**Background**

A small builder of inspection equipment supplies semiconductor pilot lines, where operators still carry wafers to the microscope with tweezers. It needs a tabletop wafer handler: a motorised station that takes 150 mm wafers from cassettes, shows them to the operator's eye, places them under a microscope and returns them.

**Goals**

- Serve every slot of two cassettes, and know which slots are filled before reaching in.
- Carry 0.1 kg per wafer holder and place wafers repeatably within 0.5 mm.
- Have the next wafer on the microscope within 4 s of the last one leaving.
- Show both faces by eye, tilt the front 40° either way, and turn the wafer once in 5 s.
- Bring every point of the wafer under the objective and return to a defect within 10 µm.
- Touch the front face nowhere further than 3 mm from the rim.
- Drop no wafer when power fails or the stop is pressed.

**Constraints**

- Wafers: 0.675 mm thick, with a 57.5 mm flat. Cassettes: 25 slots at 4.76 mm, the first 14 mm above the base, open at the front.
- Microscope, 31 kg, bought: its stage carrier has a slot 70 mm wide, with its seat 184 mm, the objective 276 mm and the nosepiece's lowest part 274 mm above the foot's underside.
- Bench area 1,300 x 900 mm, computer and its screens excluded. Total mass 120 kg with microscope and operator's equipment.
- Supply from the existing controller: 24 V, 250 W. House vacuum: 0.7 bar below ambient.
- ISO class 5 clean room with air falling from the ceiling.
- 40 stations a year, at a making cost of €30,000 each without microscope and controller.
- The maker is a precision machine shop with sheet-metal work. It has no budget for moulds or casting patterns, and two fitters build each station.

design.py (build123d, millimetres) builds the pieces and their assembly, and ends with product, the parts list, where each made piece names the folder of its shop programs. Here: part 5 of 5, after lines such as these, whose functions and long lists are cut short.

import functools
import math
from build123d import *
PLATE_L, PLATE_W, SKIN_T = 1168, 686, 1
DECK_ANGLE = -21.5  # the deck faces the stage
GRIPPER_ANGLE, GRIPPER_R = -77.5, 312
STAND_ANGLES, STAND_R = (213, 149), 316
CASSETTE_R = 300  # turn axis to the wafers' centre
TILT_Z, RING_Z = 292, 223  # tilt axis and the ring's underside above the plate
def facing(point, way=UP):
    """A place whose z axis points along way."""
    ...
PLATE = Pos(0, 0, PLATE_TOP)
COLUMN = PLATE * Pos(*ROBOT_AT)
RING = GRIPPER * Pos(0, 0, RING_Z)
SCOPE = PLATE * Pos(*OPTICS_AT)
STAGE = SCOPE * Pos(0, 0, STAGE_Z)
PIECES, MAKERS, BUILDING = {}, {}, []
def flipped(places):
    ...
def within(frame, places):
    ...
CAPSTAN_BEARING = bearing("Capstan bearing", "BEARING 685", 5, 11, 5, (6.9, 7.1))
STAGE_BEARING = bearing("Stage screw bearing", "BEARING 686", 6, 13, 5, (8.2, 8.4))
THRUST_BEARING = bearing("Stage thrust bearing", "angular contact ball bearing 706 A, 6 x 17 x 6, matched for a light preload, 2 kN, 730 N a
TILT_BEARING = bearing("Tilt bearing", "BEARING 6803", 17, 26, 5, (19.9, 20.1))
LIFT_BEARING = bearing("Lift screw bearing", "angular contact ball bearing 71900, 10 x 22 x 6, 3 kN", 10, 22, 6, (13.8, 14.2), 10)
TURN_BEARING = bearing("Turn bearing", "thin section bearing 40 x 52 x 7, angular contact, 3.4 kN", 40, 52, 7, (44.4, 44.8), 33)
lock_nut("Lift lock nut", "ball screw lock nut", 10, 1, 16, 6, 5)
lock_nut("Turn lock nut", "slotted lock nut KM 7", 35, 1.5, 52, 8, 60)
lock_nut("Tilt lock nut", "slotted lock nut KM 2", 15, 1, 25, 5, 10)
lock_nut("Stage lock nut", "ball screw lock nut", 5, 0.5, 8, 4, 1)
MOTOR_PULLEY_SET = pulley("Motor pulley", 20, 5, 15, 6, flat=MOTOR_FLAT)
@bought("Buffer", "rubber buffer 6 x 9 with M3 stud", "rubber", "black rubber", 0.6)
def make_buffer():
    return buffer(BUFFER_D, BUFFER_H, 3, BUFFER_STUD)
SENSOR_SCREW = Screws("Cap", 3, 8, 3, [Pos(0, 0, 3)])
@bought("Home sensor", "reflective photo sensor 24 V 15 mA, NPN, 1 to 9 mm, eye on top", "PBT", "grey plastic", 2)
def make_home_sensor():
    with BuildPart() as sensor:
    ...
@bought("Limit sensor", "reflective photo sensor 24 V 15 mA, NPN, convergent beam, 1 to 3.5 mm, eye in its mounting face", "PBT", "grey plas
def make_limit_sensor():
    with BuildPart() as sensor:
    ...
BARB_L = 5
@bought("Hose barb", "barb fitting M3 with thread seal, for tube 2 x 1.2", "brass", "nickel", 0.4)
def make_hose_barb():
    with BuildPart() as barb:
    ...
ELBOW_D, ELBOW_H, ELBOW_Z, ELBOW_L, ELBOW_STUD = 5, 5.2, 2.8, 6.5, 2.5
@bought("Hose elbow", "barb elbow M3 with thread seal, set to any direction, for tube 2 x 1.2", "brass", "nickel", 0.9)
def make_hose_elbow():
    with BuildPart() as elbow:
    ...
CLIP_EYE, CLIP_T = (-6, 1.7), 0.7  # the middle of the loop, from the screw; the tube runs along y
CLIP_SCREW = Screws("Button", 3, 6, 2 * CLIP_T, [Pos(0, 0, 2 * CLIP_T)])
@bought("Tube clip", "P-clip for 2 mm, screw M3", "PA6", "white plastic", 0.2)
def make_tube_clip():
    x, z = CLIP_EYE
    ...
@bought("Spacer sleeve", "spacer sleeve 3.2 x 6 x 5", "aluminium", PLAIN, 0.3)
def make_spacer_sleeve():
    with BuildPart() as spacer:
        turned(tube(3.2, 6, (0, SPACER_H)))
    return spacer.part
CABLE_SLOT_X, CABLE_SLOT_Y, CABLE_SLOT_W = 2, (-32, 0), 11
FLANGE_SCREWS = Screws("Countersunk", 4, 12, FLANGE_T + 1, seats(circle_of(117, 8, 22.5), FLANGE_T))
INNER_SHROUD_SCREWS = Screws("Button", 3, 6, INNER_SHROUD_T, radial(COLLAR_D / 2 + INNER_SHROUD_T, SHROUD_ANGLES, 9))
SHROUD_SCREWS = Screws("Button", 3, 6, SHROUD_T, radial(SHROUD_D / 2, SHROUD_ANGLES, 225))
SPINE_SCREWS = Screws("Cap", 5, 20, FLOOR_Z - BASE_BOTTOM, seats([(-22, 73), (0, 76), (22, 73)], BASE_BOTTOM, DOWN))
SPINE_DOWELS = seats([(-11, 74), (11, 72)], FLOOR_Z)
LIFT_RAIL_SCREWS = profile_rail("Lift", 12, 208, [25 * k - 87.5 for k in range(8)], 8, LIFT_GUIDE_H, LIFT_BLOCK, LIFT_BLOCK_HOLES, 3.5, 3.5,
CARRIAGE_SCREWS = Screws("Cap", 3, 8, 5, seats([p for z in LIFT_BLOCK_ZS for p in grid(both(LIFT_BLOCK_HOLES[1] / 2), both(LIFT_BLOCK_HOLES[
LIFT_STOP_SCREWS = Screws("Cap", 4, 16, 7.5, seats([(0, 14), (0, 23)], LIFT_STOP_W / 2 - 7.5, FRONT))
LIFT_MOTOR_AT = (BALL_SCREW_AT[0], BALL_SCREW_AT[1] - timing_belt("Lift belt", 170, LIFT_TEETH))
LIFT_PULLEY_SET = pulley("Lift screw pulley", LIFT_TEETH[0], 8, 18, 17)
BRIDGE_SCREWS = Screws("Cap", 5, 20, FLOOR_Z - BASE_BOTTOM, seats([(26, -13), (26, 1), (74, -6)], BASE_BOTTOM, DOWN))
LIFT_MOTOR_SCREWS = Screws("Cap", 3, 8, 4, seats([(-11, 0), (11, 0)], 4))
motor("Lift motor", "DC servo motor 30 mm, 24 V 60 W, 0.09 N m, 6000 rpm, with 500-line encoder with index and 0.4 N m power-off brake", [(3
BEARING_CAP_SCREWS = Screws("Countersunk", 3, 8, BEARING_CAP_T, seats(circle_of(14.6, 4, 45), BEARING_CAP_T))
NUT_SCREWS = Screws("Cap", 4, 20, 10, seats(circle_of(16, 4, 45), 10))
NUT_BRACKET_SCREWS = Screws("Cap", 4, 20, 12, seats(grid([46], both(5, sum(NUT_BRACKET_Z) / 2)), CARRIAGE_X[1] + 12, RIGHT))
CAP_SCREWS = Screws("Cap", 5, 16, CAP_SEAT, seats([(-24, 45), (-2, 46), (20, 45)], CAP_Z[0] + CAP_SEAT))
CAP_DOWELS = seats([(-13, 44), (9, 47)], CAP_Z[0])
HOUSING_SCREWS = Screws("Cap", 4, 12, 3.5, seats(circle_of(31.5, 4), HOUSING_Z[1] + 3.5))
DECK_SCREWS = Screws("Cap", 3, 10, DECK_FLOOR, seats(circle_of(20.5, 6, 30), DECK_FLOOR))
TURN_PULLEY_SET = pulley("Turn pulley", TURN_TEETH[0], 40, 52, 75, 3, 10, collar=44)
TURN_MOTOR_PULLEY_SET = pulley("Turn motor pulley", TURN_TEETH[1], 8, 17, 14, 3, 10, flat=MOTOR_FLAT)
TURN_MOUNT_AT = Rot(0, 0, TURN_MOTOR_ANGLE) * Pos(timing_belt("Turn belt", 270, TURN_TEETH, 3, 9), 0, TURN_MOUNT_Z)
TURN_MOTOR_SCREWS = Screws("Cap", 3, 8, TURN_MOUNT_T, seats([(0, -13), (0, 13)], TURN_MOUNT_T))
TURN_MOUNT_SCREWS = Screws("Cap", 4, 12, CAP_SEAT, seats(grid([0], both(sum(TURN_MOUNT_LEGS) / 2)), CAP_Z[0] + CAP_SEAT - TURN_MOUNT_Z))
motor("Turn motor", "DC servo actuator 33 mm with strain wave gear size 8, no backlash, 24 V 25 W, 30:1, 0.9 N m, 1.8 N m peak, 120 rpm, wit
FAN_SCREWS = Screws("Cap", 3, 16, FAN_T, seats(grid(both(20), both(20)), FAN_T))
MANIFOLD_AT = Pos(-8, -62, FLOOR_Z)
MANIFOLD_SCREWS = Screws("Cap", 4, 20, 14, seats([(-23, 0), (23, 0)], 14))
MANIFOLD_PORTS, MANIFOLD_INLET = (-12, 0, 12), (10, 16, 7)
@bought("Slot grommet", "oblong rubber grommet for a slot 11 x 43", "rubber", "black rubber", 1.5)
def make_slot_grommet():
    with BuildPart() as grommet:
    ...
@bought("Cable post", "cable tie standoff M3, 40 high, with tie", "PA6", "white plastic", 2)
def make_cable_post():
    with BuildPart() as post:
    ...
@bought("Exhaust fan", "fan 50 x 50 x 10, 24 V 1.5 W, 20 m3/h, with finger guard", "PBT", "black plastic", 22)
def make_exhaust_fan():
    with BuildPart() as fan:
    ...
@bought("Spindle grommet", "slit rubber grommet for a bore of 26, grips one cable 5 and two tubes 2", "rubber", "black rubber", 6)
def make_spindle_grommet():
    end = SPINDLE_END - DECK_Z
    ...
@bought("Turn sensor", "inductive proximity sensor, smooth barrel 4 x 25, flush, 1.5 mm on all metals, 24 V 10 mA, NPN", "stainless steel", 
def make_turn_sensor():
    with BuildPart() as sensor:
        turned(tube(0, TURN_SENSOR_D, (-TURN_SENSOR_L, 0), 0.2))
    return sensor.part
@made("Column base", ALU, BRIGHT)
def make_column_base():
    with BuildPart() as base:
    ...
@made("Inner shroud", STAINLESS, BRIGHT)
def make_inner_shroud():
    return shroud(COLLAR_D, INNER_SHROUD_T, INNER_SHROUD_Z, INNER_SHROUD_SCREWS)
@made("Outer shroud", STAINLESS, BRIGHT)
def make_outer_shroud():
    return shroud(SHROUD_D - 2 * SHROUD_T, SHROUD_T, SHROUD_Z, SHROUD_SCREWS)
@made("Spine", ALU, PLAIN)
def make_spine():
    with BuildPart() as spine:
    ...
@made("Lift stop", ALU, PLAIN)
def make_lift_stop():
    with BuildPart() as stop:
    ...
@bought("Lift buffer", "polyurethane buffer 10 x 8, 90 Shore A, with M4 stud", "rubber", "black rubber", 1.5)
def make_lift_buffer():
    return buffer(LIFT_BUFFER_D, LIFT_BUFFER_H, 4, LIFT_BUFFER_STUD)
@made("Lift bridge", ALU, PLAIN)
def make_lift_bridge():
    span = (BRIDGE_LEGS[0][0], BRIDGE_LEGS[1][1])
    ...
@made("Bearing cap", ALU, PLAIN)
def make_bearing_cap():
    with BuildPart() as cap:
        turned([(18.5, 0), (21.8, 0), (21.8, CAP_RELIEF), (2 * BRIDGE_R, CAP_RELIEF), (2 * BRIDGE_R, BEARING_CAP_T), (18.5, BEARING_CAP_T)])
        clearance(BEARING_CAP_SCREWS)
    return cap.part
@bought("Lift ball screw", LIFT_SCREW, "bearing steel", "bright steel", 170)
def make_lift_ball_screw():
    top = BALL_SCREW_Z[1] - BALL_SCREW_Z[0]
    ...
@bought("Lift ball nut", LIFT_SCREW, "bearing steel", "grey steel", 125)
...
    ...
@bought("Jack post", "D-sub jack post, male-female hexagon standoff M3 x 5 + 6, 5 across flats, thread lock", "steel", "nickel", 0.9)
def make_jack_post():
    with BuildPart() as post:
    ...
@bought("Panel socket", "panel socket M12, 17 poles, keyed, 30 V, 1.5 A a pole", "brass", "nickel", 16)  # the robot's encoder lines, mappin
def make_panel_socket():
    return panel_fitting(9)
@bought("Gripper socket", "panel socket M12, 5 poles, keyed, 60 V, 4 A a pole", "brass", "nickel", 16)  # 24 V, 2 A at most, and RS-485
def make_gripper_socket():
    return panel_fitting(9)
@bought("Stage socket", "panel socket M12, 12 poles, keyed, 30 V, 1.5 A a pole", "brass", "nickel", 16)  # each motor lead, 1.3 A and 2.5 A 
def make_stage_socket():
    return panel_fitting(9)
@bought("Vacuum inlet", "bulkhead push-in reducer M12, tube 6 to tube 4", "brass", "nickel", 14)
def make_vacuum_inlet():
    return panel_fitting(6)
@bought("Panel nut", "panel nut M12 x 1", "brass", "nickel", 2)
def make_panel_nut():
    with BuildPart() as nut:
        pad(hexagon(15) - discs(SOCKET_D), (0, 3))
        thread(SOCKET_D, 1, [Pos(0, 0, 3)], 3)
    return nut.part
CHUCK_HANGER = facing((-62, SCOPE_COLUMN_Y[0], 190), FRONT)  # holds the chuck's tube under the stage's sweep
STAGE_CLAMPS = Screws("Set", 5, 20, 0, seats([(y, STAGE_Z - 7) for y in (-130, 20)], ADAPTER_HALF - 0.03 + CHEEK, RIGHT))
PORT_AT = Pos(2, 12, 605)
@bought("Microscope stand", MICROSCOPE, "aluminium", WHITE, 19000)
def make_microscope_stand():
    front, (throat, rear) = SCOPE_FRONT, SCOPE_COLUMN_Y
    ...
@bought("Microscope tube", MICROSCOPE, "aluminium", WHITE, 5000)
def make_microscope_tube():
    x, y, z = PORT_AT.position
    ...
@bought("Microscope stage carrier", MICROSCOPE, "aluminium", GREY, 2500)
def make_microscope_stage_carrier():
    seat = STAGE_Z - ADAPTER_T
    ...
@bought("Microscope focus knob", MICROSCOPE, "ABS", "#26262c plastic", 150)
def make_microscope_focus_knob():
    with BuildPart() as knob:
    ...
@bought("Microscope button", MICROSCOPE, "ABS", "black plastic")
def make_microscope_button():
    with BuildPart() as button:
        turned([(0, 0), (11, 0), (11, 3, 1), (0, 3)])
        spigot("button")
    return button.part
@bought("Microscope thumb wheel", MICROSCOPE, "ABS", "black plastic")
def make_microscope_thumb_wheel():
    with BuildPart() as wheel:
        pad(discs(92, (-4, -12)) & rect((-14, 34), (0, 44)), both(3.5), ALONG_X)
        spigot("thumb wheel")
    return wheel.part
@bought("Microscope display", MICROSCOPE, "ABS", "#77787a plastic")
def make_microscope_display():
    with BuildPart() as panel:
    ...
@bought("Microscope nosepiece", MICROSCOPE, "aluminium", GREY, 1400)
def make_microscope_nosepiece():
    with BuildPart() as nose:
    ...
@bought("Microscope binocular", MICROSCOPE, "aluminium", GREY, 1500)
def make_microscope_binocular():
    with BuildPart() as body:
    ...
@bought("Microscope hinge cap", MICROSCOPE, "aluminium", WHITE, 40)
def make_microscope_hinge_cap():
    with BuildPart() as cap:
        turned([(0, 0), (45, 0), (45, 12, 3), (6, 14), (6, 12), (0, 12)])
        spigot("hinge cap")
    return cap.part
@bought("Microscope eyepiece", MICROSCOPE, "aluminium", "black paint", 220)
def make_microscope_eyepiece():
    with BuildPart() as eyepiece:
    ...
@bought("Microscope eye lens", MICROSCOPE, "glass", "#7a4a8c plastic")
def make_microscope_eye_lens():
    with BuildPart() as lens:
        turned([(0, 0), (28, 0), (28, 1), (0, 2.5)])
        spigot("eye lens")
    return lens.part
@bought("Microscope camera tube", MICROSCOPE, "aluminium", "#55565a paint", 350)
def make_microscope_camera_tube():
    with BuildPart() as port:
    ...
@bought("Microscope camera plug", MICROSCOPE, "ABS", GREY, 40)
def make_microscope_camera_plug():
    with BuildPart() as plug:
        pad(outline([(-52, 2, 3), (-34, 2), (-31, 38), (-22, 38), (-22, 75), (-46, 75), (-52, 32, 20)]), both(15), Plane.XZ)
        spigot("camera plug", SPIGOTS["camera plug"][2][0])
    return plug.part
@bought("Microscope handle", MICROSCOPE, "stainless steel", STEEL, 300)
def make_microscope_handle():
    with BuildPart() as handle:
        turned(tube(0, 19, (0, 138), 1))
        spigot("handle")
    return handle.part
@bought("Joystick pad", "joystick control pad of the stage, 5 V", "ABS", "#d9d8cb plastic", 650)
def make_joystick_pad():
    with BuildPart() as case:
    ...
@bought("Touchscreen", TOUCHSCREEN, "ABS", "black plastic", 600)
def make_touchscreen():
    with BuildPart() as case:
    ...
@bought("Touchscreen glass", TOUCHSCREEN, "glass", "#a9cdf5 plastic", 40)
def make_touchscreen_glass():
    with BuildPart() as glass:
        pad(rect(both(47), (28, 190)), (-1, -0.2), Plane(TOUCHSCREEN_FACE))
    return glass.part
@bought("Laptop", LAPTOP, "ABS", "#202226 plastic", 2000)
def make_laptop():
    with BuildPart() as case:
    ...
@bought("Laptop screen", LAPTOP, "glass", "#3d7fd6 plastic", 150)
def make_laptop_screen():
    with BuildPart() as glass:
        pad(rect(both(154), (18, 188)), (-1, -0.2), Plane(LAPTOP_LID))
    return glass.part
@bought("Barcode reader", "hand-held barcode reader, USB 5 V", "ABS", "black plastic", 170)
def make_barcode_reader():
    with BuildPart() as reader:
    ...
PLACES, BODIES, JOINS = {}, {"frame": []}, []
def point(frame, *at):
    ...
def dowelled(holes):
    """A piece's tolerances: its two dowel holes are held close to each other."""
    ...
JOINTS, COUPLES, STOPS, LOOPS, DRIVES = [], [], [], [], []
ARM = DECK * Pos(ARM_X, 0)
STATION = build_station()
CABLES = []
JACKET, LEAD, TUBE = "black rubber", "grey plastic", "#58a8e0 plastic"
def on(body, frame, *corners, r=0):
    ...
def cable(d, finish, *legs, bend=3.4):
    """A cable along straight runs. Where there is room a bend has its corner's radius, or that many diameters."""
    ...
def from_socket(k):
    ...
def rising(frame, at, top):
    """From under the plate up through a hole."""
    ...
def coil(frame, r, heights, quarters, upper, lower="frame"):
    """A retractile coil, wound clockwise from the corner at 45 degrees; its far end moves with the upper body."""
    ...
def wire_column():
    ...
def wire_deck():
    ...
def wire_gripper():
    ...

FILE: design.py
def wire_stage():
    x_hole, y_hole, tube_hole = STAGE_CABLE_HOLES
    pod = -BLOCK_H - 9
    # The X motor's cable is 440 long above the plate, and its far end never more than 295 from the bush: the slack lies in a bight behind the focus knob.
    bight = [(*x_hole, 26), (x_hole[0], -120, 26), (184, -120, 26), (184, -148, 26), (180, -198, 3), (146, -200, 3)]
    cable(5, JACKET, from_socket(3), on("frame", PLATE, (x_hole[0], 100, UNDER), (*x_hole, UNDER), *bight),
          on("stage Y", PLATE, (104, -222, 26), (84, -230, 82), (100, -236, 134), (127, -240, 180), r=45), on("stage Y", STAGE * X_DRIVE, (MOTOR_BLOCK_X[0] - 7, 0, pod - 9)))
    cable(5, JACKET, from_socket(4), rising(PLATE, y_hole, 120), on("frame", STAGE * Y_DRIVE, (-270, -20, pod), (-240, 0, pod), (MOTOR_BLOCK_X[0] - 56, 0, pod)))
    for body, drive in (("stage Y", X_DRIVE), ("frame", Y_DRIVE)):
        for k, sensor in enumerate(LIMIT_SENSORS):
            x, y, z = sensor.position.X, -BLOCK_HALF - HOOD_T - 1 - 2 * k, -12.5
            cable(1.5, JACKET, on(body, STAGE * drive, (x, y, -7), (x, y, z), (-150 - 3 * k, y, z), (-150 - 3 * k, y, pod), (-150 - 3 * k, -9, pod)))
    # The chuck's tube is held by the hanger and the clip; between them a coil of 8 turns gives 340 for a span of 250 at most.
    tie, insert = SCOPE * CHUCK_HANGER * Pos(0, 0, -SKIN_T - PLATE_T - UNDER), STAGE * INSERT_AT
    cable(2, TUBE, on("frame", COLUMN * MANIFOLD_AT, (MANIFOLD_PORTS[2], 7, 20), (MANIFOLD_PORTS[2], 7, 28)), rising(COLUMN, (CABLE_SLOT_X, -11), 24)[::-1], rising(PLATE, tube_hole, 30),
          on("frame", PLATE, (186, 200, 30), (186, tie.position.Y, 30)), on("frame", tie, (-29, 0, 0), (16, 0, 0)), coil(tie * facing((10, 0, 18), (-0.8, 0, 0.6)), 6, (0, 30), 33, "stage X"),
          on("stage X", insert, (0, 150, -32), (0, 150, CLIP_EYE[1]), (0, 105, CLIP_EYE[1]), (0, 60, 3), (0, 0, 3), (0, 0, CHUCK_AT.position.Z - BARB_L)))
    cable(4, JACKET, on("frame", SCOPE * PORT_AT, (-44, 0, 2), (-44, 0, -22), (-42, 12, -42), (-42, 12, -58)))


wire_column()
wire_deck()
wire_gripper()
wire_stage()

def copies(name):
    return [place * MAKERS[name]() for place in PLACES[name]]


if __name__ == "__main__":
    assembly = Compound(children=[
        *copies("Baseplate"),  # Baseplate
        *copies("Baseplate skin"),  # Baseplate skin
        *copies("Cable bush"),  # Cable bush
        *copies("Power socket"),  # Power socket
        *copies("Jack post"),  # Jack post
        *copies("Panel socket"),  # Panel socket
        *copies("Gripper socket"),  # Gripper socket
        *copies("Stage socket"),  # Stage socket
        *copies("Vacuum inlet"),  # Vacuum inlet
        *copies("Panel nut"),  # Panel nut
        *copies("Cable hanger"),  # Cable hanger
        *copies("Levelling foot"),  # Levelling foot
        *copies("Nut M8"),  # Nut M8
        *copies("Column base"),  # Column base
        *copies("Slot grommet"),  # Slot grommet
        *copies("Cable post"),  # Cable post
        *copies("Exhaust fan"),  # Exhaust fan
        *copies("Cap screw M3x16"),  # Cap screw M3x16
        *copies("Spacer sleeve"),  # Spacer sleeve
        *copies("Robot board"),  # Robot board
        *copies("Cap screw M3x12"),  # Cap screw M3x12
        *copies("Vacuum manifold"),  # Vacuum manifold
        *copies("Cap screw M4x20"),  # Cap screw M4x20
        *copies("Lift ball screw"),  # Lift ball screw
        *copies("Lift ball nut"),  # Lift ball nut
        *copies("Lift nut bracket"),  # Lift nut bracket
        *copies("Lift bridge"),  # Lift bridge
        *copies("Lift screw bearing inner ring"),  # Lift screw bearing inner ring
        *copies("Lift screw bearing outer ring"),  # Lift screw bearing outer ring
        *copies("Bearing cap"),  # Bearing cap
        *copies("Countersunk screw M3x8"),  # Countersunk screw M3x8
        *copies("Lift lock nut"),  # Lift lock nut
        *copies("Lift screw pulley"),  # Lift screw pulley
        *copies("Set screw M3x4, thread lock"),  # Set screw M3x4, thread lock
        *copies("Lift motor"),  # Lift motor
        *copies("Lift motor shaft"),  # Lift motor shaft
        *copies("Cap screw M3x8"),  # Cap screw M3x8
        *copies("Motor pulley"),  # Motor pulley
        *copies("Lift belt"),  # Lift belt
        *copies("Cap screw M5x20"),  # Cap screw M5x20
        *copies("Lift carriage"),  # Lift carriage
        *copies("Dowel 4x12"),  # Dowel 4x12
        *copies("Lift stop"),  # Lift stop
        *copies("Cap screw M4x16"),  # Cap screw M4x16
        *copies("Lift buffer"),  # Lift buffer
        *copies("Spine"),  # Spine
        *copies("Lift rail"),  # Lift rail
        *copies("Cap screw M3x10"),  # Cap screw M3x10
        *copies("Lift block"),  # Lift block
        *copies("Home sensor"),  # Home sensor
        *copies("Inner shroud"),  # Inner shroud
        *copies("Button screw M3x6"),  # Button screw M3x6
        *copies("Turn motor mount"),  # Turn motor mount
        *copies("Turn motor"),  # Turn motor
        *copies("Turn motor shaft"),  # Turn motor shaft
        *copies("Turn motor pulley"),  # Turn motor pulley
        *copies("Turn housing"),  # Turn housing
        *copies("Turn bearing inner ring"),  # Turn bearing inner ring
        *copies("Turn bearing outer ring"),  # Turn bearing outer ring
        *copies("Turn spacer"),  # Turn spacer
        *copies("Column cap"),  # Column cap
        *copies("Cap screw M4x12"),  # Cap screw M4x12
        *copies("Turn sensor"),  # Turn sensor
        *copies("Turn spindle"),  # Turn spindle
        *copies("Turn pulley"),  # Turn pulley
        *copies("Turn lock nut"),  # Turn lock nut
        *copies("Spindle grommet"),  # Spindle grommet
        *copies("Turn belt"),  # Turn belt
        *copies("Cap screw M5x16"),  # Cap screw M5x16
        *copies("Outer shroud"),  # Outer shroud
        *copies("Countersunk screw M4x12"),  # Countersunk screw M4x12
        *copies("Upright"),  # Upright
        *copies("Tilt cartridge"),  # Tilt cartridge
        *copies("Countersunk screw M3x10"),  # Countersunk screw M3x10
        *copies("Tilt bearing inner ring"),  # Tilt bearing inner ring
        *copies("Tilt bearing outer ring"),  # Tilt bearing outer ring
        *copies("Tilt spacer"),  # Tilt spacer
        *copies("Limit sensor"),  # Limit sensor
        *copies("Cap screw M3x6"),  # Cap screw M3x6
        *copies("Tilt motor"),  # Tilt motor
        *copies("Tilt motor shaft"),  # Tilt motor shaft
        *copies("Tilt motor pulley"),  # Tilt motor pulley
        *copies("Box pillar"),  # Box pillar
        *copies("Gripper foot"),  # Gripper foot
        *copies("Locating pin 6"),  # Locating pin 6
        *copies("Diamond pin 6"),  # Diamond pin 6
        *copies("Gripper board"),  # Gripper board
        *copies("Countersunk screw M6x25"),  # Countersunk screw M6x25
        *copies("Ring base"),  # Ring base
        *copies("Dowel 3x10"),  # Dowel 3x10
        *copies("Spin motor"),  # Spin motor
        *copies("Spin motor shaft"),  # Spin motor shaft
        *copies("Cap screw M2x8"),  # Cap screw M2x8
        *copies("Spin sheave"),  # Spin sheave
        *copies("Spring seat"),  # Spring seat
        *copies("Dowel 4x20"),  # Dowel 4x20
        *copies("Cam ring"),  # Cam ring
        *copies("Dowel 4x10"),  # Dowel 4x10
        *copies("Closing spring"),  # Closing spring
        *copies("Cam roller"),  # Cam roller
        *copies("Cam roller stud"),  # Cam roller stud
        *copies("Grip actuator"),  # Grip actuator
        *copies("Grip actuator rod"),  # Grip actuator rod
        *copies("Cap screw M2x6"),  # Cap screw M2x6
        *copies("Capstan spindle"),  # Capstan spindle
        *copies("Capstan bearing inner ring"),  # Capstan bearing inner ring
        *copies("Capstan bearing outer ring"),  # Capstan bearing outer ring
        *copies("Bearing spacer"),  # Bearing spacer
        *copies("Washer M3"),  # Washer M3
        *copies("Button screw M3x6, thread lock"),  # Button screw M3x6, thread lock
        *copies("Swing arm"),  # Swing arm
        *copies("Dowel 3x8"),  # Dowel 3x8
        *copies("Arm pivot"),  # Arm pivot
        *copies("Belt idler"),  # Belt idler
        *copies("Idler pivot"),  # Idler pivot
        *copies("Capstan belt"),  # Capstan belt
        *copies("Spin belt"),  # Spin belt
        *copies("Ring cover"),  # Ring cover
        *copies("Edge sensor"),  # Edge sensor
        *copies("Capstan"),  # Capstan
        *copies("Cap screw M2x8, thread lock"),  # Cap screw M2x8, thread lock
        *copies("Tilt hub"),  # Tilt hub
        *copies("Tilt shaft"),  # Tilt shaft
        *copies("Shaft liner"),  # Shaft liner
        *copies("Tilt pulley"),  # Tilt pulley
        *copies("Tilt lock nut"),  # Tilt lock nut
        *copies("Tilt belt"),  # Tilt belt
        *copies("Upright cover"),  # Upright cover
        *copies("Box hood"),  # Box hood
        *copies("Box end"),  # Box end
        *copies("Button screw M4x8"),  # Button screw M4x8
        *copies("Stand end"),  # Stand end
        *copies("Cap screw M6x16"),  # Cap screw M6x16
        *copies("Platform base"),  # Platform base
        *copies("Set screw M5x12"),  # Set screw M5x12
        *copies("Platform"),  # Platform
        *copies("Cassette switch"),  # Cassette switch
        *copies("Cassette nest"),  # Cassette nest
        *copies("Locating pin 8"),  # Locating pin 8
        *copies("Diamond pin 8"),  # Diamond pin 8
        *copies("Nest knob"),  # Nest knob
        *copies("Stand shell"),  # Stand shell
        *copies("Deck tray"),  # Deck tray
        *copies("Dowel 5x12"),  # Dowel 5x12
        *copies("Deck board"),  # Deck board
        *copies("Tube clip"),  # Tube clip
        *copies("Reach rail"),  # Reach rail
        *copies("Reach block"),  # Reach block
        *copies("Reach stop pin"),  # Reach stop pin
        *copies("Reach buffer"),  # Reach buffer
        *copies("Motor ear"),  # Motor ear
        *copies("Reach motor"),  # Reach motor
        *copies("Reach motor shaft"),  # Reach motor shaft
        *copies("Idler ear"),  # Idler ear
        *copies("Reach idler"),  # Reach idler
        *copies("Reach idler sleeve"),  # Reach idler sleeve
        *copies("Nut M3"),  # Nut M3
        *copies("Button screw M3x16, thread lock"),  # Button screw M3x16, thread lock
        *copies("Upper carrier"),  # Upper carrier
        *copies("Carrier lid"),  # Carrier lid
        *copies("Hose elbow"),  # Hose elbow
        *copies("Reach belt"),  # Reach belt
        *copies("Belt clamp"),  # Belt clamp
        *copies("Lower carrier"),  # Lower carrier
        *copies("Deck cover"),  # Deck cover
        *copies("Mapping sensor"),  # Mapping sensor
        *copies("Countersunk screw M3x6"),  # Countersunk screw M3x6
        *copies("Blade"),  # Blade
        *copies("Blade lid"),  # Blade lid
        *copies("Lower bracket"),  # Lower bracket
        *copies("Bracket lid"),  # Bracket lid
        *copies("Countersunk screw M3x6, thread lock"),  # Countersunk screw M3x6, thread lock
        *copies("O-ring"),  # O-ring
        *copies("Blade clamp"),  # Blade clamp
        *copies("Countersunk screw M3x12"),  # Countersunk screw M3x12
        *copies("Upper bracket"),  # Upper bracket
        *copies("Joystick pad"),  # Joystick pad
        *copies("Barcode reader"),  # Barcode reader
        *copies("Microscope stand"),  # Microscope stand
        *copies("Microscope stage carrier"),  # Microscope stage carrier
        *copies("Microscope display"),  # Microscope display
        *copies("Microscope tube"),  # Microscope tube
        *copies("Microscope nosepiece"),  # Microscope nosepiece
        *copies("Microscope focus knob"),  # Microscope focus knob
        *copies("Microscope button"),  # Microscope button
        *copies("Microscope thumb wheel"),  # Microscope thumb wheel
        *copies("Microscope handle"),  # Microscope handle
        *copies("Microscope hinge cap"),  # Microscope hinge cap
        *copies("Microscope eyepiece"),  # Microscope eyepiece
        *copies("Microscope binocular"),  # Microscope binocular
        *copies("Microscope camera tube"),  # Microscope camera tube
        *copies("Microscope camera plug"),  # Microscope camera plug
        *copies("Microscope eye lens"),  # Microscope eye lens
        *copies("Cap screw M6x25"),  # Cap screw M6x25
        *copies("Stage insert"),  # Stage insert
        *copies("Chuck"),  # Chuck
        *copies("Hose barb"),  # Hose barb
        *copies("Stage top plate"),  # Stage top plate
        *copies("Guide runner"),  # Guide runner
        *copies("Stage middle plate"),  # Stage middle plate
        *copies("Guide rail"),  # Guide rail
        *copies("Adjusting guide rail"),  # Adjusting guide rail
        *copies("Stage ball screw"),  # Stage ball screw
        *copies("Stage ball nut"),  # Stage ball nut
        *copies("X nut plate"),  # X nut plate
        *copies("Motor block"),  # Motor block
        *copies("Buffer"),  # Buffer
        *copies("End block"),  # End block
        *copies("Stage thrust bearing inner ring"),  # Stage thrust bearing inner ring
        *copies("Stage thrust bearing outer ring"),  # Stage thrust bearing outer ring
        *copies("Thrust spacer"),  # Thrust spacer
        *copies("Stage lock nut"),  # Stage lock nut
        *copies("End cap"),  # End cap
        *copies("Stage screw bearing inner ring"),  # Stage screw bearing inner ring
        *copies("Stage screw bearing outer ring"),  # Stage screw bearing outer ring
        *copies("Coupling"),  # Coupling
        *copies("Stage motor"),  # Stage motor
        *copies("Stage motor shaft"),  # Stage motor shaft
        *copies("Drive hood"),  # Drive hood
        *copies("Set screw M3x10, thread lock"),  # Set screw M3x10, thread lock
        *copies("Stage adapter"),  # Stage adapter
        *copies("Stage base"),  # Stage base
        *copies("Y nut plate"),  # Y nut plate
        *copies("Set screw M3x5, thread lock"),  # Set screw M3x5, thread lock
        *copies("Cap screw M4x8"),  # Cap screw M4x8
        *copies("Set screw M5x20"),  # Set screw M5x20
        *copies("Wafer"),  # Wafer
        *copies("Cassette"),  # Cassette
        *copies("Laptop"),  # Laptop
        *copies("Laptop screen"),  # Laptop screen
        *copies("Touchscreen"),  # Touchscreen
        *copies("Touchscreen glass"),  # Touchscreen glass
    ])

    product = {
        "name": "Wafer handler robot with edge gripper and microscope stage",
        "yearly": 40,
        "pieces": {name: {key: value for key, value in PIECES[name].items() if key != "reamed"} for name in PLACES},
        "bodies": BODIES,
        "joins": JOINS,
        "joints": JOINTS,
        "stops": STOPS,
        "couples": COUPLES,
        "loops": LOOPS,
        "springs": [{"copy": "Closing spring-1", "from": ["ring", point(RING, SPRING_X, SPRING_Y[0], SPRING_Z)], "to": ["cam ring", point(RING, SPRING_X, SPRING_Y[1], SPRING_Z)]}],
        "bends": [["Spin belt-1", "Capstan spindle-1"]],  # the elastic belt follows the spindle as its arm swings
        "drives": DRIVES,
        "tools": [{"on": f"Blade-{k + 1}", "at": point(ARM, WAFER_X - SUCTION_R, 0, ARM_Z[side] + BRACKET_T), "payload_kg": 0.1} for k, side in enumerate((-1, 1))],
        # Rails: 24 V 10 A from the controller: 5.4 A by the power socket (robot board and four servo motors), 2 A by the gripper's socket, 1.3 A by each stage socket; 5 V 0.3 A from a regulator on each board.
        # The controller limits the 24 V rail to 10.4 A in all, also while the stage motors draw their peak of 2.5 A.
        # The controller's stop button cuts the servo amplifiers, the gripper's supply and the brake's feed; the robot board, and so the encoders, stay on.
        # Lift, turn and both reach motors, with their encoders' A, B and index: servo amplifiers in the controller, by the power and signals cables, the robot board, the deck cable and the deck board.
        # Lift brake and the three vacuum valves: MOSFETs on the robot board. Without power the brake drops and the valves pass vacuum, but turn and reaches coast. The fan runs with the board.
        # Lift, turn and reach sensors, vacuum sensors and cassette switches: inputs of the robot board, read over RS-485. Home is the first index after a sensor's edge.
        # Mapping sensor: its own line to the controller's position latch, which holds the lift's count at each edge.
        # Tilt motor, spin motor and grip actuator: three stepper drivers on the gripper board, which also switches the tilt brake and reads the tilt, open, shut and edge sensors.
        # Stage motors, with their encoders and limit sensors: servo amplifiers in the controller, by one cable each.
        "cables": CABLES,
        "tolerances": {
            "Column base": dowelled(SPINE_DOWELS), "Spine": dowelled(flipped(SPINE_DOWELS)),
            "Lift carriage": dowelled(CAP_DOWELS), "Column cap": dowelled(flipped(CAP_DOWELS)),
            "Gripper foot": dowelled(UPRIGHT_DOWELS), "Upright": dowelled(flipped(UPRIGHT_DOWELS)),
            "Ring base": dowelled(HUB_DOWELS), "Tilt hub": dowelled(flipped(within(Pos(0, 0, RING_Z), HUB_DOWELS))),
        },
        "order": STATION.steps,
        "beside": ["Laptop-1", "Laptop screen-1", "Touchscreen-1", "Touchscreen glass-1"],
        "show": [
            {"move": {"stage X": LOAD_X, "stage Y": LOAD_Y, "turn": math.degrees(math.atan2(LOAD_AT.Y, LOAD_AT.X))}, "seconds": 0.4},
            {"move": {"upper reach": math.hypot(LOAD_AT.X, LOAD_AT.Y) - ARM_X - WAFER_X}, "seconds": 0.7},
            {"move": {"lift": LOAD_AT.Z + CHUCK_AT.position.Z + PEDESTAL_H - ARM_Z[1] - BRACKET_T}, "seconds": 0.2},
            {"move": {"lift": 0}, "seconds": 0.2},
            {"move": {"upper reach": 0}, "seconds": 0.6},
            {"move": {"turn": GRIPPER_ANGLE - DECK_ANGLE, "lift": 16, "stage X": 100, "stage Y": -50}, "seconds": 0.7},
            {"move": {"upper reach": GRIPPER_R - ARM_X - WAFER_X}, "seconds": 0.6},
            {"move": {"lift": 0}, "seconds": 0.3},
            {"move": {"grip": ACTUATOR_STROKE}, "seconds": 0.3},
            {"move": {"grip": 0}, "seconds": 0.3},
            {"move": {"lift": 16}, "seconds": 0.3},
            {"move": {"upper reach": 0}, "seconds": 0.5},
            {"move": {"turn": STAND_ANGLES[0] - 360 - DECK_ANGLE, "lift": 2 + 20 * SLOT_PITCH, "tilt": 180, "spin": 720}, "seconds": 1.5},
            {"move": {"lower reach": CASSETTE_R - ARM_X - WAFER_X, "stage X": 190, "stage Y": -140}, "seconds": 0.7},
            {"move": {"lower reach": 0, "tilt": 0}, "seconds": 1},
            {"move": {"turn": 0, "lift": 0, "stage X": 0, "stage Y": 0}, "seconds": 1},
        ],
        "spec": {"grams": 100000, "volts": 24, "watts": 250,
                 "flows": [{"of": "air", "bar": -0.7, "bore": 0.7, "in": point(ARM * Pos(WAFER_X, 0, ARM_Z[-1] + BRACKET_T), -SUCTION_R, 0, -0.5), "out": point(ARM * elbow_place(-1), 0.5 - ELBOW_L, 0, ELBOW_Z)}]},
    }
